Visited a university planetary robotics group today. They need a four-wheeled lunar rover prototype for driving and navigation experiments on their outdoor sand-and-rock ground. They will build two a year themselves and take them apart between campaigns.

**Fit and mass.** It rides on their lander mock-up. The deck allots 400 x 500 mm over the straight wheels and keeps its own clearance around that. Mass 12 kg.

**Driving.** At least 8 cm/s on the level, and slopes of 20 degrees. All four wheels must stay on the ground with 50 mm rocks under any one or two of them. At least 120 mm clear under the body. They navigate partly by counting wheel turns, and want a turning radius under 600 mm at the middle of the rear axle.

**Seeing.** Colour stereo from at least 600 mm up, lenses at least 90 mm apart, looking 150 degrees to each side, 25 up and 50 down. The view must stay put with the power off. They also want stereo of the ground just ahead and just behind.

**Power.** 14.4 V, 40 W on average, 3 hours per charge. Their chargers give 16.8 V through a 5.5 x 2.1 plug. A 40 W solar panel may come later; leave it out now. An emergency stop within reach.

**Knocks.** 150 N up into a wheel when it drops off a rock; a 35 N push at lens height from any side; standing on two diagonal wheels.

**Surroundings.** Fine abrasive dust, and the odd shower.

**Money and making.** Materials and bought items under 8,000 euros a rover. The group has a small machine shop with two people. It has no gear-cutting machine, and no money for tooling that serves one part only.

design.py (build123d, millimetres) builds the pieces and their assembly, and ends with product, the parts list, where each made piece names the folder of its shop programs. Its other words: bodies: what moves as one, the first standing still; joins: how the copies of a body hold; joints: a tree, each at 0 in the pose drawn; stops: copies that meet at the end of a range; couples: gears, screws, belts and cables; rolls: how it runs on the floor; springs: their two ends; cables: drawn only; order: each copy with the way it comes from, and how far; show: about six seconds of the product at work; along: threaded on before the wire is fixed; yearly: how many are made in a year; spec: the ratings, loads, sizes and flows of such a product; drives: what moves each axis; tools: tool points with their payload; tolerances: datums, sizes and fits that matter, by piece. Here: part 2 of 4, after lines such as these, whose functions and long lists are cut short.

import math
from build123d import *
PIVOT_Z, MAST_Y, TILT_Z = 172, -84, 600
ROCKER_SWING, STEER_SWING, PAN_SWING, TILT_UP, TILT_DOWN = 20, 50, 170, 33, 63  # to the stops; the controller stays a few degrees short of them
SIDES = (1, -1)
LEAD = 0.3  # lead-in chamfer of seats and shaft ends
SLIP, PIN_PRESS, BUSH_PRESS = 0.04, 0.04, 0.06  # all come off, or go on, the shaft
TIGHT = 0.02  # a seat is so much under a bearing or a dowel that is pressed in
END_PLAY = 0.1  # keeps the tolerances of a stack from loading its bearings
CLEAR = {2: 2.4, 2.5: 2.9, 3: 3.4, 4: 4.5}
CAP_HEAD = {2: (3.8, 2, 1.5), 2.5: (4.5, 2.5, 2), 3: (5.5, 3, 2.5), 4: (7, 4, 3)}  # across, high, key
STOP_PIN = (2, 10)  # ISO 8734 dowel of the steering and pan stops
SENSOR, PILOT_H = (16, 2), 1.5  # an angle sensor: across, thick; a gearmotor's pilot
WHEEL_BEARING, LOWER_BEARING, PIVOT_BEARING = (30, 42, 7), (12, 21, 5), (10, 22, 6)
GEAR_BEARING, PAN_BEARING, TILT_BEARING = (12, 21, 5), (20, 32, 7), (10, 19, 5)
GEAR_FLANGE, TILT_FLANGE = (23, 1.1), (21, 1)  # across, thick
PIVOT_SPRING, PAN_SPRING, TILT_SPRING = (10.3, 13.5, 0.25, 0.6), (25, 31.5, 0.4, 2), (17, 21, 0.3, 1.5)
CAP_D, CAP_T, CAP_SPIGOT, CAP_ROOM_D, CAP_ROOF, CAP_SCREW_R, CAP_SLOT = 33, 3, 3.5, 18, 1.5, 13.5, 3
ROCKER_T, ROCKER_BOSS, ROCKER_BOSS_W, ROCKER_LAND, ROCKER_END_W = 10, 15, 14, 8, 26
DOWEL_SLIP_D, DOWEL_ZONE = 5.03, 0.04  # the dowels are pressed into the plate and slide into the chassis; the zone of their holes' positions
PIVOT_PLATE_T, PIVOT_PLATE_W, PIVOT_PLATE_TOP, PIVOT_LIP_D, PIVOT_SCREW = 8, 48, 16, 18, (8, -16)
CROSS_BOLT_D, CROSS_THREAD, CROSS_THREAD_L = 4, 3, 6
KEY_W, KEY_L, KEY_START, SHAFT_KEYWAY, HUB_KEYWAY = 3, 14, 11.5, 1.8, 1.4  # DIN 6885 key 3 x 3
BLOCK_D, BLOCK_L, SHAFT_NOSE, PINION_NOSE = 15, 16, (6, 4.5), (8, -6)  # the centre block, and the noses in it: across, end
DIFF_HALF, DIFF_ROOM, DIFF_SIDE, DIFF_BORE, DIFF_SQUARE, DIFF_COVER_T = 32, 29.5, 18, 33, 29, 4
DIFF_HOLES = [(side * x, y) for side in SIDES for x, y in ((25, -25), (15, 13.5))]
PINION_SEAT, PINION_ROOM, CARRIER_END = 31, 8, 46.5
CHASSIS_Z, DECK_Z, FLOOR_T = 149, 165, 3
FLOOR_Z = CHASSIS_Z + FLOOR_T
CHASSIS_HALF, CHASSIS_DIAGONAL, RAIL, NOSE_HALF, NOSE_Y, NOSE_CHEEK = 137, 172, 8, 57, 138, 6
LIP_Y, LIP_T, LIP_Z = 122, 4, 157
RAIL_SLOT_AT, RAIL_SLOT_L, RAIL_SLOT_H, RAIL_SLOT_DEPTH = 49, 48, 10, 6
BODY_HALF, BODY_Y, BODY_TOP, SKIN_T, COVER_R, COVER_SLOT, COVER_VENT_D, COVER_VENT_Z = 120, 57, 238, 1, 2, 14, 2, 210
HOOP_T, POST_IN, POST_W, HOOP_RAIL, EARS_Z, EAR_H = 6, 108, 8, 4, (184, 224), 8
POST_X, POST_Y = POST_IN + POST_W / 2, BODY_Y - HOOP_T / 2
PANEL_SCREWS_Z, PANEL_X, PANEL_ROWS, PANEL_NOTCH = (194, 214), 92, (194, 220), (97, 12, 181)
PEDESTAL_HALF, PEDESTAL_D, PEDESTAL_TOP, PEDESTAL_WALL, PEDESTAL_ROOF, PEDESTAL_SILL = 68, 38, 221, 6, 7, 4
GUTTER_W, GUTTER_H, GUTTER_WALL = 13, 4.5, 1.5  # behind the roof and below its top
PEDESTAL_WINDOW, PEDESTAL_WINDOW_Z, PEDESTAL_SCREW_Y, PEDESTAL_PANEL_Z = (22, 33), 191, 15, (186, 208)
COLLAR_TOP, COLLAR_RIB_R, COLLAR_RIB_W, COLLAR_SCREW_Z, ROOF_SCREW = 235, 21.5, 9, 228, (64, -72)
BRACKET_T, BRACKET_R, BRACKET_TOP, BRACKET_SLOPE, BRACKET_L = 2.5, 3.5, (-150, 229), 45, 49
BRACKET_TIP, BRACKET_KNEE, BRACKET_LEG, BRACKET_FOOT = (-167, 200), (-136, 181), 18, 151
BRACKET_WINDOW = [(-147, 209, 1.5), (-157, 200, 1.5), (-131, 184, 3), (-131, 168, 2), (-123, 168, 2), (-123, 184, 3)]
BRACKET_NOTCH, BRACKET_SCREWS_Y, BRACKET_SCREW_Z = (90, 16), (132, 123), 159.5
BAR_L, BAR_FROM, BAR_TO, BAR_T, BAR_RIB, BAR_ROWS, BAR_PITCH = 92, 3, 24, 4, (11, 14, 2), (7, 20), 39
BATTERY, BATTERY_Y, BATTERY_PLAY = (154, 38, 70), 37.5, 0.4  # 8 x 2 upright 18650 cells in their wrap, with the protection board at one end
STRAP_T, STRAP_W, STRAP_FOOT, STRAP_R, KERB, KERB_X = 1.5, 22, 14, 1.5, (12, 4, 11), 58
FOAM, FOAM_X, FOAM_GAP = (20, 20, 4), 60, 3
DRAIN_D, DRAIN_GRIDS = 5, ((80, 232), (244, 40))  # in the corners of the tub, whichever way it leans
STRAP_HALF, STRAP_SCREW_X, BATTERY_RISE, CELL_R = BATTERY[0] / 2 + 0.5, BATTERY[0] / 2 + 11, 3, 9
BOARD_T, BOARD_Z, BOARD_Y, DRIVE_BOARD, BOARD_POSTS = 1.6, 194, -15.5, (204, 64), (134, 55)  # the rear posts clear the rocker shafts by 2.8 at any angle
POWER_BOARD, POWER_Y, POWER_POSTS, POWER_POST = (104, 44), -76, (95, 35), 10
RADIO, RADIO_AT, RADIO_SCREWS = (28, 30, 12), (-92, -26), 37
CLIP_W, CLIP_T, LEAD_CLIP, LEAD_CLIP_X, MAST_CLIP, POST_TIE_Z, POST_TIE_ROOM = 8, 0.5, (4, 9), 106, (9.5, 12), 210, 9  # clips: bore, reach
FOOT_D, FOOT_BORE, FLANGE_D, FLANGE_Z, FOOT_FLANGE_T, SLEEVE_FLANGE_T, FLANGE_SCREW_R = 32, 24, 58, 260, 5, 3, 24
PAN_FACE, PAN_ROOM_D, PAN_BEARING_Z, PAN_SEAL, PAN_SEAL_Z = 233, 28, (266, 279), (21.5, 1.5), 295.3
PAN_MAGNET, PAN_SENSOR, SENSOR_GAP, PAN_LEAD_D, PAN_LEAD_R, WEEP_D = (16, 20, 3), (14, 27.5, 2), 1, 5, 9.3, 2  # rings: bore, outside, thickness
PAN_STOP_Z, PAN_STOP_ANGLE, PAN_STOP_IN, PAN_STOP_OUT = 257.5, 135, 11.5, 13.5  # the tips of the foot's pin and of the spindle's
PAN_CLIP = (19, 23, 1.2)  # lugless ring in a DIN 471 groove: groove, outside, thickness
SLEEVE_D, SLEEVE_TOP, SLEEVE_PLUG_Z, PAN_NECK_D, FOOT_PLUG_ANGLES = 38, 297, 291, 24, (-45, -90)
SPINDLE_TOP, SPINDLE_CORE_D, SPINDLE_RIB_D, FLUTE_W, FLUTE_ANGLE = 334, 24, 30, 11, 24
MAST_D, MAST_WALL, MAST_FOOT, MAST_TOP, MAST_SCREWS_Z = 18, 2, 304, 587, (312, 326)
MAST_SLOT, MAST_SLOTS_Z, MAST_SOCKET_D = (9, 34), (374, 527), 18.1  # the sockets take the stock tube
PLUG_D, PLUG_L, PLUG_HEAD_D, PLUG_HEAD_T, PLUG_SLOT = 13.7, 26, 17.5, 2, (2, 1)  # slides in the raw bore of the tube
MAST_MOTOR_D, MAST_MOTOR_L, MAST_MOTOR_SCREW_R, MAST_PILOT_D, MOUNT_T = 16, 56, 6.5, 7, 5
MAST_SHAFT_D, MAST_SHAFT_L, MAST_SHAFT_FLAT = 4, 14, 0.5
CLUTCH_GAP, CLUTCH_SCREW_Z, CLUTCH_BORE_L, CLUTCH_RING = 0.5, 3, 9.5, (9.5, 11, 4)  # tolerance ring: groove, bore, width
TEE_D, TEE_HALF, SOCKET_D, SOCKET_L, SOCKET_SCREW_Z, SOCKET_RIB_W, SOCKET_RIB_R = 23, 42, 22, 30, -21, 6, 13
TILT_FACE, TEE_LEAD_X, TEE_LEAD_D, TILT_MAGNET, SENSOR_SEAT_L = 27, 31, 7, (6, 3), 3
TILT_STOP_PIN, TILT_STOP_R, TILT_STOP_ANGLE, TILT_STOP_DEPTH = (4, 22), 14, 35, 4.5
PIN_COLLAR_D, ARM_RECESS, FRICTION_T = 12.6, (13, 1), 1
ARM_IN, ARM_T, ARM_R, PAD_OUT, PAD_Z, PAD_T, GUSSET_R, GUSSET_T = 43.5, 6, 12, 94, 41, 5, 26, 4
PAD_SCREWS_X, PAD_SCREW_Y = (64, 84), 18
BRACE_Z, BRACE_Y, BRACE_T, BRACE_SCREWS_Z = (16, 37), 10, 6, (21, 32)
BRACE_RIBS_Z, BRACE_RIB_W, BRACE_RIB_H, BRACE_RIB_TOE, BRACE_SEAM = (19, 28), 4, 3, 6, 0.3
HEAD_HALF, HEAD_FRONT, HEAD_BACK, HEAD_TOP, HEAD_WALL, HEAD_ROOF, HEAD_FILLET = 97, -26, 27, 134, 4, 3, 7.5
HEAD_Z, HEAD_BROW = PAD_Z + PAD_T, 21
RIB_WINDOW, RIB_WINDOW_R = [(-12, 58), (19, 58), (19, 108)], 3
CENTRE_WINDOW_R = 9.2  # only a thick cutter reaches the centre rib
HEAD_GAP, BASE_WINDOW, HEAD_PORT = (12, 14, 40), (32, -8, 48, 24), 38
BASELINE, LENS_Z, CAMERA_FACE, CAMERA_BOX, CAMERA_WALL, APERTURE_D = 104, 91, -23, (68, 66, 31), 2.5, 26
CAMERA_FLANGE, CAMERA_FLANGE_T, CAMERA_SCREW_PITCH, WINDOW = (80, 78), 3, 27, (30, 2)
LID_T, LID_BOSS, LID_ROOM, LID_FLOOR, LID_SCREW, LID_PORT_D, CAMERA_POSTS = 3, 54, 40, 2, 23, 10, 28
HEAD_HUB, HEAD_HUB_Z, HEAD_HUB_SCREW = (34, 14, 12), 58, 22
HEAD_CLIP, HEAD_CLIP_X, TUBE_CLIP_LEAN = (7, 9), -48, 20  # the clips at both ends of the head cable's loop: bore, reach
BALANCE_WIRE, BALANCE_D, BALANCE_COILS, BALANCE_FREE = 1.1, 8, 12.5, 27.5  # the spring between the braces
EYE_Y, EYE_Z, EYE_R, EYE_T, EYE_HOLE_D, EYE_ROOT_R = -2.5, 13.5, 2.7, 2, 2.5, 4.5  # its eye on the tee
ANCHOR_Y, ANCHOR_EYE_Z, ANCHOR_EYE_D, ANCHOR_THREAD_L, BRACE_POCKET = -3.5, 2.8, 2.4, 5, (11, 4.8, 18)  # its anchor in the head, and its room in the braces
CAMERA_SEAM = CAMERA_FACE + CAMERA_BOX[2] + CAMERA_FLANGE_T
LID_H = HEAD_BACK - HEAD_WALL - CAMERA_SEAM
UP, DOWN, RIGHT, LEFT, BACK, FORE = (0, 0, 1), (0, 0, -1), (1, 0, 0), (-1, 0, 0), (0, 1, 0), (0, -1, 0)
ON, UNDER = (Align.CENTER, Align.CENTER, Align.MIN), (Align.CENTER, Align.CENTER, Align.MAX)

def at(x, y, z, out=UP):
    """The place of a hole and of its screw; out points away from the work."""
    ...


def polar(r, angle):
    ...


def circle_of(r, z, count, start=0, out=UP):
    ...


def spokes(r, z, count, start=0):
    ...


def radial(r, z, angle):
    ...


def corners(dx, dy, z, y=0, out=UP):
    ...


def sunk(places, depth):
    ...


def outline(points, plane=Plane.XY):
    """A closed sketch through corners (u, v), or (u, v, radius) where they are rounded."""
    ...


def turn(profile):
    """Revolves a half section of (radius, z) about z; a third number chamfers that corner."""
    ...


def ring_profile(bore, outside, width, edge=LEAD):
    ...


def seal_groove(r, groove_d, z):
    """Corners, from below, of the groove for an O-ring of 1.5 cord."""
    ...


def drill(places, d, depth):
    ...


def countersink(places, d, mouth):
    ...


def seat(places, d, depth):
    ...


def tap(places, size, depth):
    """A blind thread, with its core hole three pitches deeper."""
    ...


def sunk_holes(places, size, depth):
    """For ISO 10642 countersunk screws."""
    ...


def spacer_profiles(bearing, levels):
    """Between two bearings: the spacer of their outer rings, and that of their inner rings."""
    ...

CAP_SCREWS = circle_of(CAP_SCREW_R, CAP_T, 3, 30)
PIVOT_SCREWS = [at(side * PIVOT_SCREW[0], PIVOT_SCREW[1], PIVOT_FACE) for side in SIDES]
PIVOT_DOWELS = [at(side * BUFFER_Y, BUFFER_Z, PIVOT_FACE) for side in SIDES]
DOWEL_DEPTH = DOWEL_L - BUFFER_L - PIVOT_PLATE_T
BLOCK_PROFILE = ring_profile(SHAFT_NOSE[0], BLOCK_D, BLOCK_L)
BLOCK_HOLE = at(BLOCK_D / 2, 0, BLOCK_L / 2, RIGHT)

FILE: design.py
def make_centre_block():
    """Carries the noses of the three shafts, so that no gear overhangs: the tooth forces of the body's pitch close in it."""
    with BuildPart() as block:
        turn(BLOCK_PROFILE)
        drill([BLOCK_HOLE], PINION_NOSE[0], BLOCK_D)
        countersink([BLOCK_HOLE], PINION_NOSE[0], PINION_NOSE[0] + 2 * LEAD)
    return block.part


PINION_FRAME = Plane((0, 0, 0), x_dir=RIGHT, z_dir=FORE).location
DIFF_FACES = [*(Plane((0, 0, 0), x_dir=(0, side, 0), z_dir=(side, 0, 0)).location for side in SIDES), PINION_FRAME]
DIFF_THREADS = corners(DIFF_SQUARE, DIFF_SQUARE, DIFF_HALF)
DIFF_COVER_SCREWS, CARRIER_SCREWS = sunk(DIFF_THREADS, -DIFF_COVER_T), sunk(DIFF_THREADS, DIFF_HALF - CARRIER_END)


def make_differential_housing():
    """Closed all round and packed with grease. Each shaft is built up on the bench with its cover, key and gear, and goes in as one."""
    sole = FLOOR_Z - PIVOT_Z
    with BuildPart() as housing:
        extrude(outline([(-DIFF_HALF, -DIFF_HALF), (DIFF_HALF, -DIFF_HALF), (DIFF_HALF, DIFF_SIDE), (-DIFF_HALF, DIFF_SIDE)], Plane.XY.offset(sole)), DIFF_SIDE - sole)
        mouths = [face * Pos(0, 0, DIFF_HALF) for face in DIFF_FACES]
        seat(mouths[:2], DIFF_BORE, DIFF_HALF)
        seat(mouths[2:], DIFF_BORE, DIFF_HALF - PINION_ROOM)
        tap([face * place for face in DIFF_FACES for place in DIFF_THREADS], 3, 7)
        tap([at(x, y, sole, DOWN) for x, y in DIFF_HOLES], 3, 6)
    return housing.part


def spigoted_flange(screws):
    """Closes a bore of the differential's housing; it ends under the heads of these screws."""
    with BuildPart() as flange:
        with BuildSketch(Plane.XY.offset(DIFF_HALF)):
            RectangleRounded(2 * DIFF_SIDE, 2 * DIFF_SIDE, 3)
        extrude(amount=screws[0].position.Z - DIFF_HALF)
        with Locations((0, 0, DIFF_ROOM)):
            Cylinder((DIFF_BORE - SLIP) / 2, DIFF_HALF - DIFF_ROOM, align=ON)
        drill(screws, CLEAR[3], CARRIER_END)
    return flange.part


def make_differential_cover():
    with BuildPart() as cover:
        add(spigoted_flange(DIFF_COVER_SCREWS))
        seat([at(0, 0, DIFF_ROOM, DOWN)], GEAR_BEARING[1] - TIGHT, DIFF_HALF)
    return cover.part


def make_pinion_carrier():
    with BuildPart() as carrier:
        add(spigoted_flange(CARRIER_SCREWS))
        seat([at(0, 0, CARRIER_END)], PIVOT_BEARING[1], CARRIER_END - PINION_SEAT)
        drill([at(0, 0, CARRIER_END)], PIVOT_LIP_D, CARRIER_END - DIFF_ROOM)
        tap([Pos(0, 0, CARRIER_END - CAP_T) * place for place in CAP_SCREWS], 2, 4.5)
        with Locations((0, 0, CARRIER_END)):  # way for the sensor's lead
            Box(CAP_SLOT, DIFF_SIDE, CAP_SLOT, align=(Align.CENTER, Align.MIN, Align.MAX), mode=Mode.SUBTRACT)
    return carrier.part


# ================================================================ chassis and body
PIVOTS = [Pos(0, 0, PIVOT_Z) * face for face in DIFF_FACES[:2]]
ENDS = [Location(), Rot(0, 0, 180)]
PEDESTAL_SCREW_X = PEDESTAL_HALF - PEDESTAL_WALL / 2
DIFF_SCREWS = [at(x, y, CHASSIS_Z, DOWN) for x, y in DIFF_HOLES]
HOOP_SCREWS = [at(side * POST_X, end * POST_Y, CHASSIS_Z, DOWN) for end in (-1, 1) for side in SIDES]
PEDESTAL_SCREWS = corners(2 * PEDESTAL_SCREW_X, 2 * PEDESTAL_SCREW_Y, CHASSIS_Z, MAST_Y, DOWN)
POST_SCREWS = corners(*BOARD_POSTS, CHASSIS_Z, BOARD_Y, DOWN) + corners(*POWER_POSTS, CHASSIS_Z, POWER_Y, DOWN)
STRAP_HOLES = [at(side * STRAP_SCREW_X, BATTERY_Y, FLOOR_Z) for side in SIDES]
CLIP_HOLES = [at(side * LEAD_CLIP_X, BATTERY_Y, FLOOR_Z) for side in SIDES]
RADIO_HOLES = [at(RADIO_AT[0] + side * RADIO_SCREWS / 2, RADIO_AT[1], FLOOR_Z) for side in SIDES]
BRACKET_HOLES = [at(side * NOSE_HALF, -y, BRACKET_SCREW_Z, (side, 0, 0)) for side in SIDES for y in BRACKET_SCREWS_Y]
COVER_SCREWS = [at(side * BODY_HALF, end * POST_Y, z, (side, 0, 0)) for side in SIDES for end in SIDES for z in EARS_Z]
PANEL_SCREWS = [at(side * POST_X, BODY_Y + SKIN_T, z, BACK) for side in SIDES for z in PANEL_SCREWS_Z]
PEDESTAL_FRONT, PEDESTAL_BACK = MAST_Y - PEDESTAL_D / 2, MAST_Y + PEDESTAL_D / 2
FASCIA_SCREWS = [at(side * PEDESTAL_SCREW_X, PEDESTAL_FRONT - SKIN_T, z, FORE) for side in SIDES for z in PEDESTAL_PANEL_Z]
ROOF_SCREWS = [at(side * ROOF_SCREW[0], ROOF_SCREW[1], PEDESTAL_TOP) for side in SIDES]  # spare fixing points, which hold nothing
COLLAR_SCREWS = [Pos(0, MAST_Y, 0) * place for place in spokes(COLLAR_RIB_R, COLLAR_SCREW_Z, 4, 45)[2:]]


def both_sides(half):
    """An outline from its half at x > 0."""
    return half + [(-p[0], *p[1:]) for p in half[::-1]]


def make_chassis():
    wing, neck = CHASSIS_DIAGONAL - CHASSIS_HALF, CHASSIS_DIAGONAL - NOSE_HALF
    rim = [(NOSE_HALF, -NOSE_Y), (NOSE_HALF, -neck, 8), (CHASSIS_HALF, -wing, 6), (CHASSIS_HALF, wing, 6), (NOSE_HALF, neck, 8), (NOSE_HALF, NOSE_Y)]
    inner, cheek, wall, pad, r = CHASSIS_DIAGONAL - 1.5 * RAIL, NOSE_HALF - NOSE_CHEEK, CHASSIS_HALF - RAIL, POST_IN - 3, 5.5
    ledge_in, ledge_out, ledge_end = PEDESTAL_SCREW_X - 6, PEDESTAL_SCREW_X + 6, MAST_Y + PEDESTAL_D / 2 + 2
    post = [(pad, pad - inner, r), (pad, 7 - POST_Y, 3), (inner + 7 - POST_Y, 7 - POST_Y, r), (wall, wall - inner, r)]
    tub = [(cheek, -LIP_Y, r), (cheek, cheek - inner, r), (ledge_in, ledge_in - inner, r), (ledge_in, ledge_end, 5), (ledge_out, ledge_end, 5),
           (ledge_out, ledge_end - 14, r), (inner + ledge_end - 14, ledge_end - 14, r), *post, *[(x, -y, k) for x, y, k in post[::-1]],
           (cheek, inner - cheek, r), (cheek, LIP_Y, r)]
    with BuildPart() as chassis:
        extrude(outline(both_sides(rim), Plane.XY.offset(CHASSIS_Z)), DECK_Z - CHASSIS_Z)
        extrude(outline(both_sides(tub), Plane.XY.offset(FLOOR_Z)), DECK_Z - FLOOR_Z, mode=Mode.SUBTRACT)
        for end in ENDS:
            with Locations(end * Pos(0, -NOSE_Y, LIP_Z)):
                Box(2 * cheek, 2 * (NOSE_Y - LIP_Y + r), DECK_Z - LIP_Z, align=ON, mode=Mode.SUBTRACT)
            apron = [(cheek, -NOSE_Y), (cheek, -LIP_Y - LIP_T, r)]
            extrude(end * outline(both_sides(apron), Plane.XY.offset(FLOOR_Z)), LIP_Z - FLOOR_Z, mode=Mode.SUBTRACT)
            drill([end * place for place in BRACKET_HOLES], 3, 2 * NOSE_CHEEK)
        with BuildSketch(Plane((0, BATTERY_Y, FLOOR_Z))):  # two ribs keep the pack off the wet floor
            with GridLocations(2 * KERB_X, 0, 2, 1):
                RectangleRounded(KERB[0], BATTERY[1] + BATTERY_PLAY + 2 * KERB[1], 1)
        extrude(amount=BATTERY_RISE)
        with BuildSketch(Plane((0, BATTERY_Y, FLOOR_Z))):  # four kerbs, higher than the pack can hop under its strap
            with GridLocations(2 * KERB_X, BATTERY[1] + BATTERY_PLAY + KERB[1], 2, 2):
                RectangleRounded(*KERB[:2], 1)
        extrude(amount=KERB[2])
        along = RAIL_SLOT_AT / math.sqrt(2)
        for i in SIDES:
            for j in SIDES:
                with BuildSketch(Plane((i * (NOSE_HALF + along), j * (neck - along), (CHASSIS_Z + DECK_Z) / 2), x_dir=(i, -j, 0), z_dir=(i, j, 0))):
                    SlotOverall(RAIL_SLOT_L, RAIL_SLOT_H)
                extrude(amount=-RAIL_SLOT_DEPTH, mode=Mode.SUBTRACT)
        sunk_holes(DIFF_SCREWS + POST_SCREWS, 3, FLOOR_T)
        sunk_holes(HOOP_SCREWS + PEDESTAL_SCREWS, 3, DECK_Z - CHASSIS_Z)
        drill(STRAP_HOLES + CLIP_HOLES + RADIO_HOLES, 3, FLOOR_T)
        drill([place for grid in DRAIN_GRIDS for place in corners(*grid, FLOOR_Z)], DRAIN_D, FLOOR_T)
        for pivot in PIVOTS:
            drill([pivot * place for place in sunk(PIVOT_SCREWS, PIVOT_PLATE_T)], 4, RAIL)
            drill([pivot * place for place in sunk(PIVOT_DOWELS, PIVOT_PLATE_T)], DOWEL_SLIP_D, DOWEL_DEPTH + 1)
    return chassis.part


POST_PLANE, POST_TOP = Plane.XZ.offset(-POST_Y), BODY_TOP - SKIN_T


def post_edge():
    """Corners (x, z) of a post, from its foot up its outer side."""
    out, ear = POST_IN + POST_W, BODY_HALF - SKIN_T
    ears = [p for z in EARS_Z for p in ((out, z - EAR_H / 2), (ear, z - EAR_H / 2), (ear, z + EAR_H / 2), (out, z + EAR_H / 2))]
    return [(POST_IN, DECK_Z), (out, DECK_Z), *ears, (out, POST_TOP)]


def post_threads(sides):
    tap([at(side * POST_X, POST_Y, DECK_Z, DOWN) for side in sides], 3, 10)
    tap([at(side * (BODY_HALF - SKIN_T), POST_Y, z, (side, 0, 0)) for side in sides for z in EARS_Z], 2.5, 6)


def make_body_hoop():
    with BuildPart() as hoop:
        extrude(outline(both_sides([(POST_IN, POST_TOP - HOOP_RAIL, 3), *post_edge()]), POST_PLANE), HOOP_T / 2, both=True)
        post_threads(SIDES)
    return hoop.part


def make_rear_post():
    """The rear panel ties the two posts together; with no rail between them, the battery lifts straight out."""
    with BuildPart() as post:
        extrude(outline([(POST_IN, POST_TOP), *post_edge()], POST_PLANE), HOOP_T / 2, both=True)
        post_threads(SIDES[:1])
        drill(sunk(PANEL_SCREWS[:2], SKIN_T), 2.5, HOOP_T)
    return post.part


COVER_FRONT, COVER_BACK, COVER_FOOT = 0.5 - BODY_Y, BODY_Y + SKIN_T, DECK_Z + 1


def make_body_cover():
    half = [(BODY_HALF - SKIN_T, BODY_TOP - SKIN_T, COVER_R - SKIN_T), (BODY_HALF - SKIN_T, COVER_FOOT), (BODY_HALF, COVER_FOOT), (BODY_HALF, BODY_TOP, COVER_R)]
    with BuildPart() as cover:
        extrude(outline(both_sides(half), Plane.XZ.offset(-COVER_BACK)), COVER_BACK - COVER_FRONT)
        with BuildSketch(Plane.YZ):
            with Locations((0, PIVOT_Z - COVER_SLOT)):
                SlotCenterToCenter(2 * COVER_SLOT, COVER_SLOT, rotation=90)
            with Locations((0, COVER_VENT_Z)):
                Circle(COVER_VENT_D / 2)
        extrude(amount=BODY_HALF, both=True, mode=Mode.SUBTRACT)
        drill(COVER_SCREWS, CLEAR[2.5], SKIN_T)
    return cover.part


SWITCH_AT, ANTENNA_AT, STOP_AT, JACK_AT = [Plane((side * PANEL_X, BODY_Y + SKIN_T, z), x_dir=RIGHT, z_dir=BACK).location for side in (-1, 1) for z in PANEL_ROWS[::-1]]


def make_rear_panel():
    half, top, (x, w, z) = BODY_HALF - SKIN_T - 0.5, BODY_TOP - SKIN_T - 0.5, PANEL_NOTCH
    face = [(x - w / 2, DECK_Z + 0.5), (x - w / 2, z, 5), (x + w / 2, z, 5), (x + w / 2, DECK_Z + 0.5), (half, DECK_Z + 0.5, 1), (half, top, 1)]
    with BuildPart() as panel:
        extrude(outline(both_sides(face), Plane.XZ.offset(-BODY_Y - SKIN_T)), SKIN_T)
        drill(PANEL_SCREWS, CLEAR[2.5], SKIN_T)
        with Locations(SWITCH_AT):
            Box(19.2, 12.9, SKIN_T, align=UNDER, mode=Mode.SUBTRACT)
        for place, d in ((ANTENNA_AT, 6.6), (STOP_AT, 7.2), (JACK_AT, 8.2)):
            drill([place], d, SKIN_T)
    return panel.part


def make_pedestal():
    inner, roof = PEDESTAL_HALF - PEDESTAL_WALL, PEDESTAL_TOP - PEDESTAL_ROOF
    with BuildPart() as pedestal:
        with Locations((0, MAST_Y, DECK_Z)):
            Box(2 * PEDESTAL_HALF, PEDESTAL_D, PEDESTAL_TOP - DECK_Z, align=ON)
        face = Plane.XZ.offset(-PEDESTAL_FRONT)
        extrude(outline(both_sides([(inner, DECK_Z + PEDESTAL_SILL, 5.5), (inner, roof, 5.5)]), face), -PEDESTAL_D, mode=Mode.SUBTRACT)
        extrude(outline(both_sides([(inner, DECK_Z), (inner, roof, 5.5)]), face.offset(-PEDESTAL_SILL)), -PEDESTAL_D, mode=Mode.SUBTRACT)
        with BuildSketch(Plane.YZ):
            with Locations((MAST_Y, PEDESTAL_WINDOW_Z)):
                RectangleRounded(*PEDESTAL_WINDOW, 3.5)
        extrude(amount=PEDESTAL_HALF, both=True, mode=Mode.SUBTRACT)
        # The gutter reaches in under the cover's edge. It roofs the power board's sockets, and sheds the water of both roofs at its ends, beyond the board.
        with Locations((0, PEDESTAL_BACK + GUTTER_W / 2, roof)):
            Box(2 * PEDESTAL_HALF, GUTTER_W, GUTTER_H, align=ON)
        with Locations((0, PEDESTAL_BACK + (GUTTER_W - GUTTER_WALL) / 2, roof + GUTTER_WALL)):
            Box(2 * PEDESTAL_HALF, GUTTER_W - GUTTER_WALL, GUTTER_H, align=ON, mode=Mode.SUBTRACT)
        with BuildSketch(Plane((0, MAST_Y, PEDESTAL_TOP))) as collar:
            Circle(PEDESTAL_D / 2 - 0.5)
            for angle in (45, -45):
                RectangleRounded(2 * COLLAR_RIB_R, COLLAR_RIB_W, 1, rotation=angle)
            fillet([v for v in collar.vertices() if math.hypot(v.X, v.Y) < PEDESTAL_D / 2 and abs(v.Y) > 1], 2.5)
        extrude(amount=COLLAR_TOP - PEDESTAL_TOP)
        seat([at(0, MAST_Y, COLLAR_TOP)], FOOT_D, COLLAR_TOP - PEDESTAL_TOP)
        drill([at(0, MAST_Y, PEDESTAL_TOP)], FOOT_BORE, PEDESTAL_ROOF)
        drill(COLLAR_SCREWS, CLEAR[3], 7)
        tap(sunk(PEDESTAL_SCREWS, DECK_Z - CHASSIS_Z), 3, 10)
        tap(sunk(FASCIA_SCREWS, SKIN_T), 2.5, 4.7)
        tap(ROOF_SCREWS, 3, 6)
    return pedestal.part


def make_pedestal_panel():
    with BuildPart() as panel:
        face = [(PEDESTAL_HALF, DECK_Z + PEDESTAL_SILL, 1), (PEDESTAL_HALF, PEDESTAL_TOP - 1, 1)]
        extrude(outline(both_sides(face), Plane.XZ.offset(-PEDESTAL_FRONT)), SKIN_T)
        drill(FASCIA_SCREWS, CLEAR[2.5], SKIN_T)
    return panel.part


# The bracket's roof: x across, y down its slope from the top edge, z out of its upper face.
ROOF = Plane((0, *BRACKET_TOP), x_dir=RIGHT, z_dir=(0, math.sin(math.radians(BRACKET_SLOPE)), math.cos(math.radians(BRACKET_SLOPE))))
BAR_SCREWS = [at(k * BAR_PITCH, BAR_ROWS[0], 0) for k in (-1, 0, 1)]
HAZARD_SCREWS = [at(k * BAR_PITCH, BAR_ROWS[1], -BRACKET_T - BAR_T, DOWN) for k in (-1, 0, 1)]


def bracket_cheek():
    """Corners (y, z) of a cheek, from the end of its bend."""
    top, rear = [tuple(ROOF.from_local_coords((0, u, -BRACKET_T - BRACKET_R)))[1:] for u in (0, BRACKET_L)]
    front, back = BRACKET_KNEE[0], BRACKET_KNEE[0] + BRACKET_LEG
    return [top, (*BRACKET_TIP, 2), (*BRACKET_KNEE, 5), (front, BRACKET_FOOT, 4), (back, BRACKET_FOOT, 4), (back, rear[1] - 4, 3), rear]

def make_camera_bracket():
    out, bend, (notch_w, notch_y) = NOSE_HALF + BRACKET_T, BRACKET_T + BRACKET_R, BRACKET_NOTCH
    with BuildPart() as bracket:
        with BuildSketch(Plane(ROOF.origin, x_dir=RIGHT, z_dir=-ROOF.y_dir)):
            with Locations((0, -2 * bend)):
                RectangleRounded(2 * out, 4 * bend, bend)
                RectangleRounded(2 * NOSE_HALF, 4 * bend - 2 * BRACKET_T, BRACKET_R, mode=Mode.SUBTRACT)
            Rectangle(2 * out, 2 * bend, mode=Mode.INTERSECT)
        extrude(amount=-BRACKET_L)
        for x in (NOSE_HALF, -out):
            extrude(outline(bracket_cheek(), Plane.YZ.offset(x)), BRACKET_T)
        extrude(outline(BRACKET_WINDOW, Plane.YZ), out, both=True, mode=Mode.SUBTRACT)
        extrude(outline(both_sides([(notch_w / 2, notch_y, 1), (notch_w / 2, BRACKET_L)]), ROOF), -BRACKET_T, mode=Mode.SUBTRACT)
        drill([ROOF.location * place for place in BAR_SCREWS], CLEAR[3], BRACKET_T)
        drill(sunk(BRACKET_HOLES, -BRACKET_T), CLEAR[3], BRACKET_T)
    return bracket.part


def make_camera_bar():
    with BuildPart() as bar:
        for start, end, depth in ((BAR_FROM, BAR_TO, BAR_T), (*BAR_RIB[:2], BAR_T + BAR_RIB[2])):
            with Locations((0, (start + end) / 2, -BRACKET_T)):
                Box(BAR_L, end - start, depth, align=UNDER)
        drill(sunk(BAR_SCREWS, BRACKET_T), 3, BAR_T)
        drill(HAZARD_SCREWS, CLEAR[2.5], BAR_T)
    return bar.part


STRAP_TOP = BATTERY_RISE + BATTERY[2] + FOAM_GAP


def make_battery_strap():
    wide, toe = STRAP_R + STRAP_T, STRAP_HALF + STRAP_T + STRAP_FOOT
    half = [(STRAP_HALF, STRAP_TOP, STRAP_R), (STRAP_HALF, 0, wide), (toe, 0), (toe, STRAP_T), (STRAP_HALF + STRAP_T, STRAP_T, STRAP_R),
            (STRAP_HALF + STRAP_T, STRAP_TOP + STRAP_T, wide)]
    with BuildPart() as strap:
        extrude(outline(both_sides(half), Plane.XZ), STRAP_W / 2, both=True)
        drill([at(side * STRAP_SCREW_X, 0, STRAP_T) for side in SIDES], CLEAR[4], STRAP_T)
    return strap.part


def make_drive_board():
    with BuildPart() as board:
        with BuildSketch():
            RectangleRounded(*DRIVE_BOARD, 2)
        extrude(amount=BOARD_T)
        drill(corners(*BOARD_POSTS, BOARD_T), 3.2, BOARD_T)
    return board.part


def make_power_board():
    with BuildPart() as board:
        with BuildSketch():
            RectangleRounded(*POWER_BOARD, 2)
        extrude(amount=BOARD_T)
        drill(corners(*POWER_POSTS, BOARD_T), 3.2, BOARD_T)
    return board.part


# ================================================================ mast
FLANGE_SCREWS = circle_of(FLANGE_SCREW_R, FLANGE_Z + SLEEVE_FLANGE_T, 4)
MAST_FOOT_HOLES = spokes(FOOT_D / 2, COLLAR_SCREW_Z, 4, 45)[2:]
SLEEVE_PLUGS = spokes(SLEEVE_D / 2, SLEEVE_PLUG_Z, 4, 45)
MAST_SCREWS = [at(0, SPINDLE_RIB_D / 2 - 1, z, BACK) for z in MAST_SCREWS_Z]
MAST_SLOTS = [Plane((0, 0, z), x_dir=UP, z_dir=out) for z, out in zip(MAST_SLOTS_Z, (LEFT, BACK))]
SOCKET_SCREW = at(0, -TEE_D / 2, SOCKET_SCREW_Z, FORE)
PLUG_THREADS = [at(0, PLUG_D / 2, z - MAST_FOOT, BACK) for z in MAST_SCREWS_Z]
TUBE_CLIP = Plane((0, MAST_D / 2, MAST_TOP + MAST_FOOT - MAST_SCREWS_Z[1]), x_dir=RIGHT, z_dir=BACK).location * Rot(0, 0, TUBE_CLIP_LEAN)  # on the upper plug's second thread
TUBE_ENDS = (MAST_FOOT + PLUG_HEAD_T, MAST_TOP - PLUG_HEAD_T)

# The clutch pin, along z from its gearmotor's face. Pan and tilt have the same one.
CLUTCH_START, CLUTCH_COLLAR = MOUNT_T + CLUTCH_GAP, TEE_HALF + TILT_FLANGE[1] + END_PLAY - TILT_FACE
CLUTCH_SHOULDER, CLUTCH_END = ARM_IN + ARM_RECESS[1] - TILT_FACE, ARM_IN + ARM_T - TILT_FACE
CLUTCH_SCREW = radial(TILT_BEARING[0] / 2, CLUTCH_START + CLUTCH_SCREW_Z, 0)
CLUTCH_PROFILE = [(MAST_SHAFT_D / 2, CLUTCH_START, LEAD), (TILT_BEARING[0] / 2, CLUTCH_START, LEAD), (TILT_BEARING[0] / 2, CLUTCH_COLLAR), (PIN_COLLAR_D / 2, CLUTCH_COLLAR),
                  (PIN_COLLAR_D / 2, CLUTCH_SHOULDER), (CLUTCH_RING[0] / 2, CLUTCH_SHOULDER), (CLUTCH_RING[0] / 2, CLUTCH_SHOULDER + CLUTCH_RING[2]),
                  ((CLUTCH_RING[1] - SLIP) / 2, CLUTCH_SHOULDER + CLUTCH_RING[2]), ((CLUTCH_RING[1] - SLIP) / 2, CLUTCH_END, LEAD), (0, CLUTCH_END),
                  (0, CLUTCH_START + CLUTCH_BORE_L), (MAST_SHAFT_D / 2, CLUTCH_START + CLUTCH_BORE_L)]


def make_clutch_pin():
    """A set screw locks it on the shaft's flat. The tolerance ring in its groove drives without play, and slips at the gearhead's peak torque."""
    with BuildPart() as pin:
        turn(CLUTCH_PROFILE)
        drill([CLUTCH_SCREW], 3, TILT_BEARING[0] / 2)
    return pin.part


PAN_SHOULDER, SPINDLE_FOOT, SPINDLE_BORE_END = PAN_BEARING_Z[1] + PAN_BEARING[2], PAN_FACE + CLUTCH_SHOULDER, PAN_FACE + CLUTCH_END + 0.3
FOOT_TOP, FOOT_FLOOR, PAN_SENSOR_Z = PAN_BEARING_Z[0] - PAN_SPRING[3], PAN_FACE + MOUNT_T, SPINDLE_FOOT - SENSOR_GAP - PAN_SENSOR[2]
FOOT_PLUGS = [radial(FOOT_D / 2, PAN_FACE + CLUTCH_SCREW.position.Z, angle) for angle in FOOT_PLUG_ANGLES]  # behind them a key reaches the clutch pin's screw
FOOT_STOP, SPINDLE_STOP = radial(FLANGE_D / 2, PAN_STOP_Z, PAN_STOP_ANGLE), radial(PAN_BEARING[0] / 2, PAN_STOP_Z, PAN_STOP_ANGLE + 180)
SPINDLE_STOP_DEPTH = STOP_PIN[1] - PAN_STOP_OUT + PAN_BEARING[0] / 2
PAN_LEAD_HOLE = at(0, PAN_LEAD_R, FOOT_FLOOR)  # passes the sensor's plug before the gearmotor goes in, and is then sealed
FOOT_WEEP = radial(FOOT_D / 2, FOOT_FLOOR + WEEP_D / 2 + 0.2, 90)  # drains the foot into the pedestal's gutter
FOOT_PROFILE = [(FOOT_BORE / 2, PEDESTAL_TOP), ((FOOT_D - SLIP) / 2, PEDESTAL_TOP, 0.5), ((FOOT_D - SLIP) / 2, FLANGE_Z - FOOT_FLANGE_T),
                (FLANGE_D / 2, FLANGE_Z - FOOT_FLANGE_T, LEAD), (FLANGE_D / 2, FLANGE_Z), ((PAN_BEARING[1] - TIGHT - SLIP) / 2, FLANGE_Z),
                ((PAN_BEARING[1] - TIGHT - SLIP) / 2, FOOT_TOP, LEAD), (PAN_ROOM_D / 2, FOOT_TOP), (PAN_ROOM_D / 2, PAN_SENSOR_Z), (FOOT_BORE / 2, PAN_SENSOR_Z),
                (FOOT_BORE / 2, FOOT_FLOOR), (MAST_PILOT_D / 2, FOOT_FLOOR), (MAST_PILOT_D / 2, PAN_FACE), (FOOT_BORE / 2, PAN_FACE)]


def make_mast_foot():
    with BuildPart() as foot:
        turn(FOOT_PROFILE)
        drill(sunk(FLANGE_SCREWS, SLEEVE_FLANGE_T), 3, FOOT_FLANGE_T)
        drill(MAST_FOOT_HOLES + FOOT_PLUGS, 3, 6)
        sunk_holes(circle_of(MAST_MOTOR_SCREW_R, FOOT_FLOOR, 2), 2, MOUNT_T)
        drill([PAN_LEAD_HOLE], PAN_LEAD_D, MOUNT_T)
        drill([FOOT_WEEP], WEEP_D, 6)
        drill([FOOT_STOP], STOP_PIN[0] - TIGHT, FLANGE_D / 2)
    return foot.part


PAN_SLEEVE_PROFILE = [((PAN_BEARING[1] - TIGHT) / 2, FLANGE_Z, LEAD), (FLANGE_D / 2, FLANGE_Z), (FLANGE_D / 2, FLANGE_Z + SLEEVE_FLANGE_T, LEAD),
                      (SLEEVE_D / 2, FLANGE_Z + SLEEVE_FLANGE_T), (SLEEVE_D / 2, SLEEVE_TOP, 0.5), (PAN_NECK_D / 2, SLEEVE_TOP, 0.5),
                      (PAN_NECK_D / 2, PAN_SHOULDER + 0.5), (PAN_ROOM_D / 2, PAN_SHOULDER + 0.5), (PAN_ROOM_D / 2, PAN_SHOULDER), ((PAN_BEARING[1] - TIGHT) / 2, PAN_SHOULDER)]


def make_pan_sleeve():
    with BuildPart() as sleeve:
        turn(PAN_SLEEVE_PROFILE)
        drill(FLANGE_SCREWS, CLEAR[3], SLEEVE_FLANGE_T)
        drill(SLEEVE_PLUGS, 5, 9)  # grease ports of the room under the seal
    return sleeve.part


PAN_SPACERS = spacer_profiles(PAN_BEARING, PAN_BEARING_Z)


def make_pan_spacer():
    with BuildPart() as spacer:
        turn(PAN_SPACERS[0])
    return spacer.part


def make_pan_inner_spacer():
    with BuildPart() as spacer:
        turn(PAN_SPACERS[1])
    return spacer.part


def pan_spindle_profile():
    journal, groove, clip, top_r = PAN_BEARING[0] / 2, PAN_CLIP[0] / 2, PAN_BEARING_Z[0], SPINDLE_RIB_D / 2
    neck, nose, bore = PAN_NECK_D / 2 - 0.15, (PAN_MAGNET[0] - SLIP) / 2, CLUTCH_RING[1] / 2
    return [(0, SPINDLE_BORE_END), (bore, SPINDLE_BORE_END), (bore, SPINDLE_FOOT, LEAD), (nose, SPINDLE_FOOT, LEAD), (nose, SPINDLE_FOOT + PAN_MAGNET[2]), (journal, SPINDLE_FOOT + PAN_MAGNET[2], LEAD),
            (journal, clip - 1.3), (groove, clip - 1.3), (groove, clip), (journal, clip), (journal, PAN_SHOULDER), (neck, PAN_SHOULDER, LEAD),
            *seal_groove(neck, PAN_SEAL[0], PAN_SEAL_Z), (neck, SLEEVE_TOP + 0.5), (top_r, SLEEVE_TOP + 0.5), (top_r, SPINDLE_TOP),
            (MAST_SOCKET_D / 2, SPINDLE_TOP, 0.5), (MAST_SOCKET_D / 2, MAST_FOOT), (0, MAST_FOOT)]


def make_pan_spindle():
    with BuildPart() as spindle:
        turn(pan_spindle_profile())
        with BuildSketch(Plane.XY.offset(SLEEVE_TOP + 0.5)):
            Circle(SPINDLE_RIB_D)
            Rectangle(SPINDLE_RIB_D - 2, SPINDLE_RIB_D - 2, mode=Mode.SUBTRACT)
            for angle in range(45, 360, 90):  # four flutes leave four ribs
                SlotArc(CenterArc((0, 0), (SPINDLE_CORE_D + FLUTE_W) / 2, angle - FLUTE_ANGLE / 2, FLUTE_ANGLE), FLUTE_W)
        extrude(amount=SPINDLE_TOP - SLEEVE_TOP, mode=Mode.SUBTRACT)
        sunk_holes(MAST_SCREWS, 3, 7)
        drill([SPINDLE_STOP], STOP_PIN[0] - TIGHT, SPINDLE_STOP_DEPTH + 1)
    return spindle.part


def make_mast_tube():
    with BuildPart() as tube:
        with Locations((0, 0, TUBE_ENDS[0])):
            Cylinder(MAST_D / 2, TUBE_ENDS[1] - TUBE_ENDS[0], align=ON)
        drill([at(0, 0, MAST_TOP)], MAST_D - 2 * MAST_WALL, MAST_TOP - MAST_FOOT)
        drill(MAST_SCREWS, CLEAR[3], SPINDLE_RIB_D / 2 - 1)
        drill([Pos(0, 0, TILT_Z) * SOCKET_SCREW], CLEAR[3], TEE_D / 2)
        drill([TUBE_CLIP], CLEAR[3], MAST_D / 2)
        for slot in MAST_SLOTS:  # the head's cable goes in at the side and comes out behind
            with BuildSketch(slot):
                SlotOverall(*MAST_SLOT[::-1])
            extrude(amount=MAST_D, mode=Mode.SUBTRACT)
    return tube.part


PLUG_PROFILE = [(0, 0), (PLUG_HEAD_D / 2, 0, 0.5), (PLUG_HEAD_D / 2, PLUG_HEAD_T), (PLUG_D / 2, PLUG_HEAD_T), (PLUG_D / 2, PLUG_L, 0.5), (0, PLUG_L)]


def make_mast_plug():
    """The nut in each end of the tube: its screws clamp the tube's wall to the socket. It stops on its head, is turned into line by the slot, and is bonded."""
    with BuildPart() as plug:
        turn(PLUG_PROFILE)
        drill(PLUG_THREADS, 3, PLUG_D)
        Box(PLUG_HEAD_D, *PLUG_SLOT, align=ON, mode=Mode.SUBTRACT)
    return plug.part


# ================================================================ tilt unit and head
PIN_TIP, TILT_SEAT_D = TEE_HALF + TILT_FLANGE[1] - TILT_BEARING[2], TILT_BEARING[1] - TIGHT
TEE_LEAD_HOLE = at(TEE_LEAD_X, TEE_D / 2, 0, BACK)  # passes the small plugs of gearmotor and sensor; its grommet is split
TILT_SHAFT_FRAME = Plane((-TILT_FACE, 0, 0), x_dir=BACK, z_dir=LEFT).location
TEE_PLUG = TILT_SHAFT_FRAME * radial(TEE_D / 2, CLUTCH_SCREW.position.Z, 0)  # behind it a key reaches the clutch pin's screw

# The heads of the mount's two screws are the tilt stops: a dowel in the right arm swings between them
MOUNT_SCREW_ANGLE = (TILT_DOWN + TILT_UP) / 2 + math.degrees(math.asin((CAP_HEAD[3][0] + TILT_STOP_PIN[0]) / 2 / TILT_STOP_R))
MOUNT_FRAME = Rot(TILT_STOP_ANGLE + (TILT_DOWN - TILT_UP) / 2, 0, 0) * TILT_SHAFT_FRAME
MOUNT_THREADS = [radial(TILT_SEAT_D / 2, MOUNT_T / 2, side * MOUNT_SCREW_ANGLE) for side in SIDES]
MOUNT_SCREWS = [MOUNT_FRAME * place for place in sunk(MOUNT_THREADS, (TILT_SEAT_D - TEE_D) / 2)]
TILT_STOP = at(ARM_IN, *polar(TILT_STOP_R, 180 - TILT_STOP_ANGLE), LEFT)
FRICTION_X = TEE_HALF + TILT_FLANGE[1]
FRICTION_GROOVE = FRICTION_X + FRICTION_T + TILT_SPRING[3] - ARM_IN
PAD_SCREWS = [at(side * x, end * PAD_SCREW_Y, HEAD_Z + HEAD_WALL) for side in SIDES for x in PAD_SCREWS_X for end in SIDES]
BRACE_SCREWS = [at(ARM_IN + ARM_T, end * (BRACE_Y + BRACE_T / 2), z, RIGHT) for end in SIDES for z in BRACE_SCREWS_Z]
CAMERAS = [Plane((side * BASELINE / 2, CAMERA_SEAM, LENS_Z), x_dir=RIGHT, z_dir=FORE).location for side in SIDES]
CAMERA_SCREWS = [at(x, y, CAMERA_FLANGE_T) for side in SIDES for k in (-1, 0, 1) for x, y in (
    (side * (CAMERA_FLANGE[0] + CAMERA_BOX[0]) / 4, k * CAMERA_SCREW_PITCH), (k * CAMERA_SCREW_PITCH, side * (CAMERA_FLANGE[1] + CAMERA_BOX[1]) / 4))]
LID_SCREWS = corners(2 * LID_SCREW, 2 * LID_SCREW, -LID_H - HEAD_WALL, out=DOWN)
HEAD_HUB_HOLES = [at(side * HEAD_HUB_SCREW, HEAD_BACK, HEAD_HUB_Z, BACK) for side in SIDES]
HEAD_CLIP_HOLE = Plane((HEAD_CLIP_X, HEAD_BACK, HEAD_HUB_Z + HEAD_CLIP[1]), x_dir=DOWN, z_dir=BACK).location
EYE_HOLE, ANCHOR_HOLE = at(0, EYE_Y - EYE_T / 2, EYE_Z, FORE), Plane((0, ANCHOR_Y, HEAD_Z), x_dir=RIGHT, z_dir=DOWN).location
HOOK_IN = BALANCE_WIRE / 2 + 0.2  # the middle of a hook's wire, from the side of the hole that it pulls on
BALANCE_ENDS = Vector(0, EYE_Y, EYE_Z + EYE_HOLE_D / 2 - HOOK_IN), Vector(0, ANCHOR_Y, HEAD_Z - ANCHOR_EYE_Z - ANCHOR_EYE_D / 2 + HOOK_IN)
BALANCE_L = (BALANCE_ENDS[1] - BALANCE_ENDS[0]).length
MODULE_SCREWS = corners(CAMERA_POSTS, CAMERA_POSTS, -LID_H, out=DOWN)


def spring_eye():
    """The outline (x, z) of the eye on top of the tee's barrel."""
    root_z = TEE_D / 2 + EYE_ROOT_R
    root_x = math.sqrt((EYE_R + EYE_ROOT_R) ** 2 - (root_z - EYE_Z) ** 2)
    waist = Vector(0, EYE_Z) + Vector(root_x, root_z - EYE_Z).normalized() * EYE_R
    with BuildSketch() as eye:
        with BuildLine():
            Polyline((0, TEE_D / 2 - 1), (root_x, TEE_D / 2 - 1), (root_x, TEE_D / 2))
            RadiusArc((root_x, TEE_D / 2), waist, EYE_ROOT_R)
            RadiusArc(waist, (0, EYE_Z + EYE_R), -EYE_R)
            mirror(about=Plane.YZ)
        make_face()
    return eye.sketch


def make_mast_tee():
    with BuildPart() as tee:
        Cylinder(TEE_D / 2, 2 * TEE_HALF, rotation=(0, 90, 0))
        with BuildSketch():
            Circle(SOCKET_D / 2)
            Rectangle(2 * SOCKET_RIB_R, SOCKET_RIB_W)
            Rectangle(SOCKET_RIB_W, TEE_D)
        extrude(amount=-SOCKET_L)
        extrude(Plane.XZ.offset(-EYE_Y) * spring_eye(), EYE_T / 2, both=True)
        drill([EYE_HOLE], EYE_HOLE_D, EYE_T)
        seat([at(side * TEE_HALF, 0, 0, (side, 0, 0)) for side in SIDES], TILT_SEAT_D, TEE_HALF)
        seat([at(0, 0, -SOCKET_L, DOWN)], MAST_SOCKET_D, MAST_TOP - TILT_Z + SOCKET_L)
        drill([SOCKET_SCREW, *MOUNT_SCREWS], CLEAR[3], 4)
        drill([TEE_PLUG], 3, 4)
        drill([TEE_LEAD_HOLE], TEE_LEAD_D, 5)
    return tee.part


def make_balance_spring():
    """Hooked above the tilt axis at both ends, it is shortest with the head's weight over that axis, and pulls the head upright from either side."""
    with BuildPart() as spring:
        with BuildSketch():
            Circle(BALANCE_D / 2)
            Circle(BALANCE_D / 2 - BALANCE_WIRE, mode=Mode.SUBTRACT)
        extrude(amount=BALANCE_L)
    return spring.part


MOUNT_PROFILE = ring_profile(MAST_PILOT_D, TILT_SEAT_D - SLIP, MOUNT_T)


def make_tilt_motor_mount():
    with BuildPart() as mount:
        turn(MOUNT_PROFILE)
        sunk_holes(circle_of(MAST_MOTOR_SCREW_R, MOUNT_T, 2), 2, MOUNT_T)
        drill(MOUNT_THREADS, 3, TILT_SEAT_D / 2)
    return mount.part


MAGNET_SEAT_D = TILT_MAGNET[0] + 0.1
TILT_PIN_PROFILE = [(0, PIN_TIP + TILT_MAGNET[1]), (MAGNET_SEAT_D / 2, PIN_TIP + TILT_MAGNET[1]), (MAGNET_SEAT_D / 2, PIN_TIP), (TILT_BEARING[0] / 2, PIN_TIP, LEAD),
                    (TILT_BEARING[0] / 2, FRICTION_X + END_PLAY), (PIN_COLLAR_D / 2, FRICTION_X + END_PLAY), (PIN_COLLAR_D / 2, ARM_IN + ARM_RECESS[1]),
                    ((CLUTCH_RING[1] + PIN_PRESS) / 2, ARM_IN + ARM_RECESS[1]), ((CLUTCH_RING[1] + PIN_PRESS) / 2, ARM_IN + ARM_T, LEAD), (0, ARM_IN + ARM_T)]


def make_tilt_pin():
    with BuildPart() as pin:  # the idle pin carries the magnet of the angle sensor
        turn(TILT_PIN_PROFILE)
    return pin.part


SENSOR_SEAT_PROFILE = [(SENSOR[0] / 2 + 0.05, 0), ((TILT_SEAT_D + PIN_PRESS) / 2, 0, LEAD), ((TILT_SEAT_D + PIN_PRESS) / 2, SENSOR_SEAT_L, LEAD),
                       (SENSOR[0] / 2 - 1, SENSOR_SEAT_L), (SENSOR[0] / 2 - 1, SENSOR[1]), (SENSOR[0] / 2 + 0.05, SENSOR[1])]


def make_sensor_seat():
    with BuildPart() as ring:
        turn(SENSOR_SEAT_PROFILE)
    return ring.part


def make_yoke_arm():
    half, out = -HEAD_FRONT, ARM_IN + ARM_T
    with BuildPart() as arm:
        with BuildSketch(Plane.YZ.offset(ARM_IN)):
            lean = math.degrees(math.atan2(PAD_Z, half) - math.acos(ARM_R / math.hypot(half, PAD_Z)))
            Circle(ARM_R)
            Polygon(polar(ARM_R, lean), (half, PAD_Z), (half, HEAD_Z), (-half, HEAD_Z), (-half, PAD_Z), polar(ARM_R, 180 - lean), align=None)
        extrude(amount=PAD_OUT - ARM_IN)
        extrude(outline([(out, -ARM_R), (PAD_OUT, -ARM_R), (PAD_OUT, PAD_Z), (out, PAD_Z, 3.5)], Plane.XZ), half, both=True, mode=Mode.SUBTRACT)
        with BuildSketch(Plane.XZ):
            with Locations((out, PAD_Z)):
                Rectangle(GUSSET_R, GUSSET_R, align=(Align.MIN, Align.MAX))
            with Locations((out + GUSSET_R, PAD_Z - GUSSET_R)):
                Circle(GUSSET_R, mode=Mode.SUBTRACT)
        extrude(amount=GUSSET_T / 2, both=True)
        drill([at(ARM_IN, 0, 0, LEFT)], *ARM_RECESS)
        seat([at(ARM_IN + ARM_RECESS[1], 0, 0, LEFT)], CLUTCH_RING[1], ARM_T)
        with BuildSketch(Plane.YZ.offset(ARM_IN)):  # holds the wave spring and the friction washer, which bears on the bearing's flange
            Circle(TILT_SPRING[1] / 2 + 0.2)
            Circle(TILT_SPRING[0] / 2 - 0.2, mode=Mode.SUBTRACT)
        extrude(amount=FRICTION_GROOVE, mode=Mode.SUBTRACT)
        drill([TILT_STOP], TILT_STOP_PIN[0] - TIGHT, TILT_STOP_DEPTH + 0.5)
        sunk_holes(BRACE_SCREWS, 2.5, ARM_T)
        drill(sunk(PAD_SCREWS[:4], HEAD_WALL), 3, PAD_T)
    return arm.part


def make_yoke_brace():
    face = -BRACE_Y - BRACE_T
    with BuildPart() as brace:
        with Locations((0, face + BRACE_T / 2, BRACE_Z[0])):
            Box(2 * ARM_IN, BRACE_T, BRACE_Z[1] - BRACE_Z[0], align=ON)
        for z in BRACE_RIBS_Z:
            for side in SIDES:
                rib = [(side * BRACE_RIB_TOE, face), (side * ARM_IN, face), (side * ARM_IN, face - BRACE_RIB_H)]
                extrude(outline(rib, Plane.XY.offset(z)), BRACE_RIB_W / 2, both=True)
        seam = [(-BRACE_SEAM, face), (BRACE_SEAM, face), (0, face + BRACE_SEAM)]
        extrude(outline(seam), BRACE_Z[1], mode=Mode.SUBTRACT)
        with BuildSketch(Plane.XZ.offset(BRACE_Y)):  # the balance spring swings into this pocket
            with Locations((0, BRACE_Z[0])):
                RectangleRounded(BRACE_POCKET[0], 2 * BRACE_POCKET[2], 2.5)
        extrude(amount=BRACE_POCKET[1], mode=Mode.SUBTRACT)
        tap([at(side * ARM_IN, -BRACE_Y - BRACE_T / 2, z, (side, 0, 0)) for side in SIDES for z in BRACE_SCREWS_Z], 2.5, 6)
    return brace.part


def make_head_frame():
    floor, wall, bay = HEAD_Z + HEAD_WALL, HEAD_BACK - HEAD_WALL, HEAD_HALF - 1.5 * HEAD_WALL
    side = [(HEAD_FRONT, HEAD_Z), (HEAD_BACK, HEAD_Z), (HEAD_BACK, HEAD_TOP), (HEAD_BROW, HEAD_TOP), (HEAD_FRONT, floor)]
    with BuildPart() as frame:
        extrude(outline(side, Plane.YZ), HEAD_HALF, both=True)
        with BuildSketch(Plane.XZ.offset(-wall)):
            with Locations(*[(way * (HEAD_WALL + bay) / 2, (floor + HEAD_TOP - HEAD_ROOF) / 2) for way in SIDES]):
                RectangleRounded(bay, HEAD_TOP - HEAD_ROOF - floor, HEAD_FILLET)
        extrude(amount=wall - HEAD_FRONT, mode=Mode.SUBTRACT)
        with BuildSketch(Plane.XZ.offset(-wall)):
            with Locations(*[(way * HEAD_GAP[0], LENS_Z + 3) for way in SIDES]):
                RectangleRounded(*HEAD_GAP[1:], 4.5)
            with Locations(*[(way * BASELINE / 2, LENS_Z) for way in SIDES]):
                RectangleRounded(HEAD_PORT, HEAD_PORT, 4.5)
        extrude(amount=-HEAD_WALL, mode=Mode.SUBTRACT)
        with BuildSketch(Plane.XY.offset(HEAD_Z)):
            with Locations(*[(way * BASE_WINDOW[0], BASE_WINDOW[1]) for way in SIDES]):
                RectangleRounded(*BASE_WINDOW[2:], 4.5)
        extrude(amount=HEAD_WALL + HEAD_FILLET, mode=Mode.SUBTRACT)  # through the floor and the toe of the centre rib's fillet
        for x, r in ((HEAD_HALF - HEAD_WALL, RIB_WINDOW_R), (-HEAD_WALL / 2, CENTRE_WINDOW_R), (-HEAD_HALF, RIB_WINDOW_R)):
            extrude(outline([(*corner, r) for corner in RIB_WINDOW], Plane.YZ.offset(x)), HEAD_WALL, mode=Mode.SUBTRACT)
        drill(PAD_SCREWS, CLEAR[3], HEAD_WALL)
        drill([*HEAD_HUB_HOLES, HEAD_CLIP_HOLE], 3, HEAD_WALL)
        tap([ANCHOR_HOLE], 3, ANCHOR_THREAD_L + 1)
        drill([camera * place for camera in CAMERAS for place in LID_SCREWS], CLEAR[3], HEAD_WALL)
    return frame.part


CAMERA_H = CAMERA_FLANGE_T + CAMERA_BOX[2]
WINDOW_Z = CAMERA_H - CAMERA_WALL + 1 - WINDOW[1]


def make_camera_housing():
    wide, high, deep = CAMERA_BOX
    with BuildPart() as housing:
        with BuildSketch():
            RectangleRounded(*CAMERA_FLANGE, 6)
        extrude(amount=CAMERA_FLANGE_T)
        with BuildSketch():
            RectangleRounded(wide, high, 2)
        extrude(amount=CAMERA_H)
        with BuildSketch():
            RectangleRounded(wide - 2 * CAMERA_WALL, high - 2 * CAMERA_WALL, 5.5)
        extrude(amount=CAMERA_H - CAMERA_WALL, mode=Mode.SUBTRACT)
        drill([at(0, 0, WINDOW_Z, DOWN)], WINDOW[0] + 0.5, WINDOW[1])
        drill([at(0, 0, CAMERA_H)], APERTURE_D, CAMERA_WALL)
        drill(CAMERA_SCREWS, CLEAR[2], CAMERA_FLANGE_T)
    return housing.part


def make_camera_lid():
    with BuildPart() as lid:
        with BuildSketch():
            RectangleRounded(*CAMERA_FLANGE, 6)
        extrude(amount=-LID_T)
        with BuildSketch():
            RectangleRounded(LID_BOSS, LID_BOSS, 4)
        extrude(amount=-LID_H)
        with BuildSketch():
            RectangleRounded(LID_ROOM, LID_ROOM, 5.5)
        extrude(amount=LID_FLOOR - LID_H, mode=Mode.SUBTRACT)
        drill(sunk(CAMERA_SCREWS, CAMERA_FLANGE_T), 2, LID_T)
        tap(sunk(LID_SCREWS, HEAD_WALL), 3, 7)
        drill(MODULE_SCREWS, CLEAR[2], LID_FLOOR)
        drill([at(0, 0, -LID_H, DOWN)], LID_PORT_D, LID_FLOOR)
    return lid.part


# ================================================================ bought pieces
BUTTON_HEAD = {2.5: (4.7, 1.4, 1.5), 3: (5.7, 1.65, 2)}
SMALL_KEY = {2: 1.3, 2.5: 1.5, 3: 2, 4: 2.5, 5: 2.5}


def hex_prism(flats, z, height, mode=Mode.ADD):
    extrude(outline([polar(flats / math.sqrt(3), 60 * k) for k in range(6)], Plane.XY.offset(z)), height, mode=mode)


def rod(d, z0, z1):
    with Locations((0, 0, z0)):
        Cylinder(d / 2, z1 - z0, align=ON)


def make_screw(standard, size, length):
    r, tip = size / 2, 0.1 * size
    with BuildPart() as screw:
        if standard == "ISO4762":
            d, top, key = CAP_HEAD[size]
            head = [(r, 0), (d / 2, 0), (d / 2, top, tip)]
        elif standard == "ISO7380":
            d, top, key = BUTTON_HEAD[size]
            head = [(r, 0), (d / 2, 0), (d / 2, 0.2), (0.38 * d, 0.7 * top), (0.25 * d, top)]
        elif standard == "ISO10642":
            top, key, head = 0, SMALL_KEY[size], [(r, -0.62 * size), (1.12 * size, 0)]
        else:
            top, key, head = 0, size / 2, [(r, 0)]
        turn([(0, -length), (r, -length, tip), *head, (0, top)])
        hex_prism(key, top, -0.35 * size, Mode.SUBTRACT)
    return screw.part


def make_cross_bolt():
    with BuildPart() as bolt:
        rod(CROSS_BOLT_D - 0.02, -2 * ROCKER_BOSS + END_PLAY, 0)
        rod(CROSS_THREAD, -2 * ROCKER_BOSS - CROSS_THREAD_L, 0)
        rod(7, 0, 3)
        hex_prism(2.5, 3, -2, Mode.SUBTRACT)
    return bolt.part


def make_nut():
    with BuildPart() as nut:
        hex_prism(5.5, 0, 2.4)
        rod(5.2, 2.4, 4)
        drill([at(0, 0, 4)], CROSS_THREAD, 4)
    return nut.part


def make_key():
    with BuildPart() as key:
        Box(KEY_W - 0.02, KEY_W, KEY_L, align=(Align.CENTER, Align.MIN, Align.MIN))
    return key.part


def make_ring(bore, outside, width, edge=0.15):
    with BuildPart() as ring:
        turn(ring_profile(bore, outside, width, edge) if bore else [(0, 0), (outside / 2, 0, edge), (outside / 2, width, edge), (0, width)])
    return ring.part


def make_bearing(bore, outside, width):
    """Its outer and its inner ring."""
    race = bore + 0.32 * (outside - bore)
    return make_ring(race + 0.4, outside, width), make_ring(bore, race, width)


def make_flanged_bearing(bearing, flange):
    """Its outer and its inner ring; the flange lies under z = 0."""
    (bore, outside, width), (across, thick) = bearing, flange
    race = (bore + 0.32 * (outside - bore)) / 2
    with BuildPart() as outer:
        turn([(race + 0.2, -thick), (across / 2, -thick), (across / 2, 0), (outside / 2, 0), (outside / 2, width - thick), (race + 0.2, width - thick)])
    with BuildPart() as inner:
        turn([(bore / 2, -thick), (race, -thick), (race, width - thick), (bore / 2, width - thick)])
    return outer.part, inner.part


def make_circlip(groove, outside, thickness):
    with BuildPart() as clip:
        turn(ring_profile(groove, outside, thickness, 0.05))
        Box(outside, 3, thickness, align=(Align.MIN, Align.CENTER, Align.MIN), mode=Mode.SUBTRACT)
    return clip.part


def make_tolerance_ring(groove, bore, width):
    with BuildPart() as ring:
        turn(ring_profile(groove - TIGHT, bore + TIGHT, width, 0.2))
        Box(bore, 1, width, align=(Align.MIN, Align.CENTER, Align.MIN), mode=Mode.SUBTRACT)
    return ring.part

def make_wave_spring(bore, outside, thickness, height):
    """Three waves, whose crests reach a tenth into the faces that they press on."""
    middle, swing = (height - thickness) / 2, (height - thickness) / 2 + 0.1
    with BuildPart() as spring:
        with BuildLine() as rims:
            for d in (bore, outside):
                Spline(*[(*polar(d / 2, a), middle + swing * math.cos(math.radians(3 * a))) for a in range(0, 360, 15)], periodic=True)
        extrude(Face.make_surface_from_curves(*rims.edges()), thickness, dir=UP)
    return spring.part


def make_dowel(d, length):
    with BuildPart() as dowel:
        turn([(0, 0), (d / 2, 0, 0.1 * d), (d / 2, length, 0.1 * d), (0, length)])
    return dowel.part


def make_o_ring(bore, cord):
    with BuildPart() as ring:
        Torus((bore + cord) / 2, cord / 2)
    return ring.part
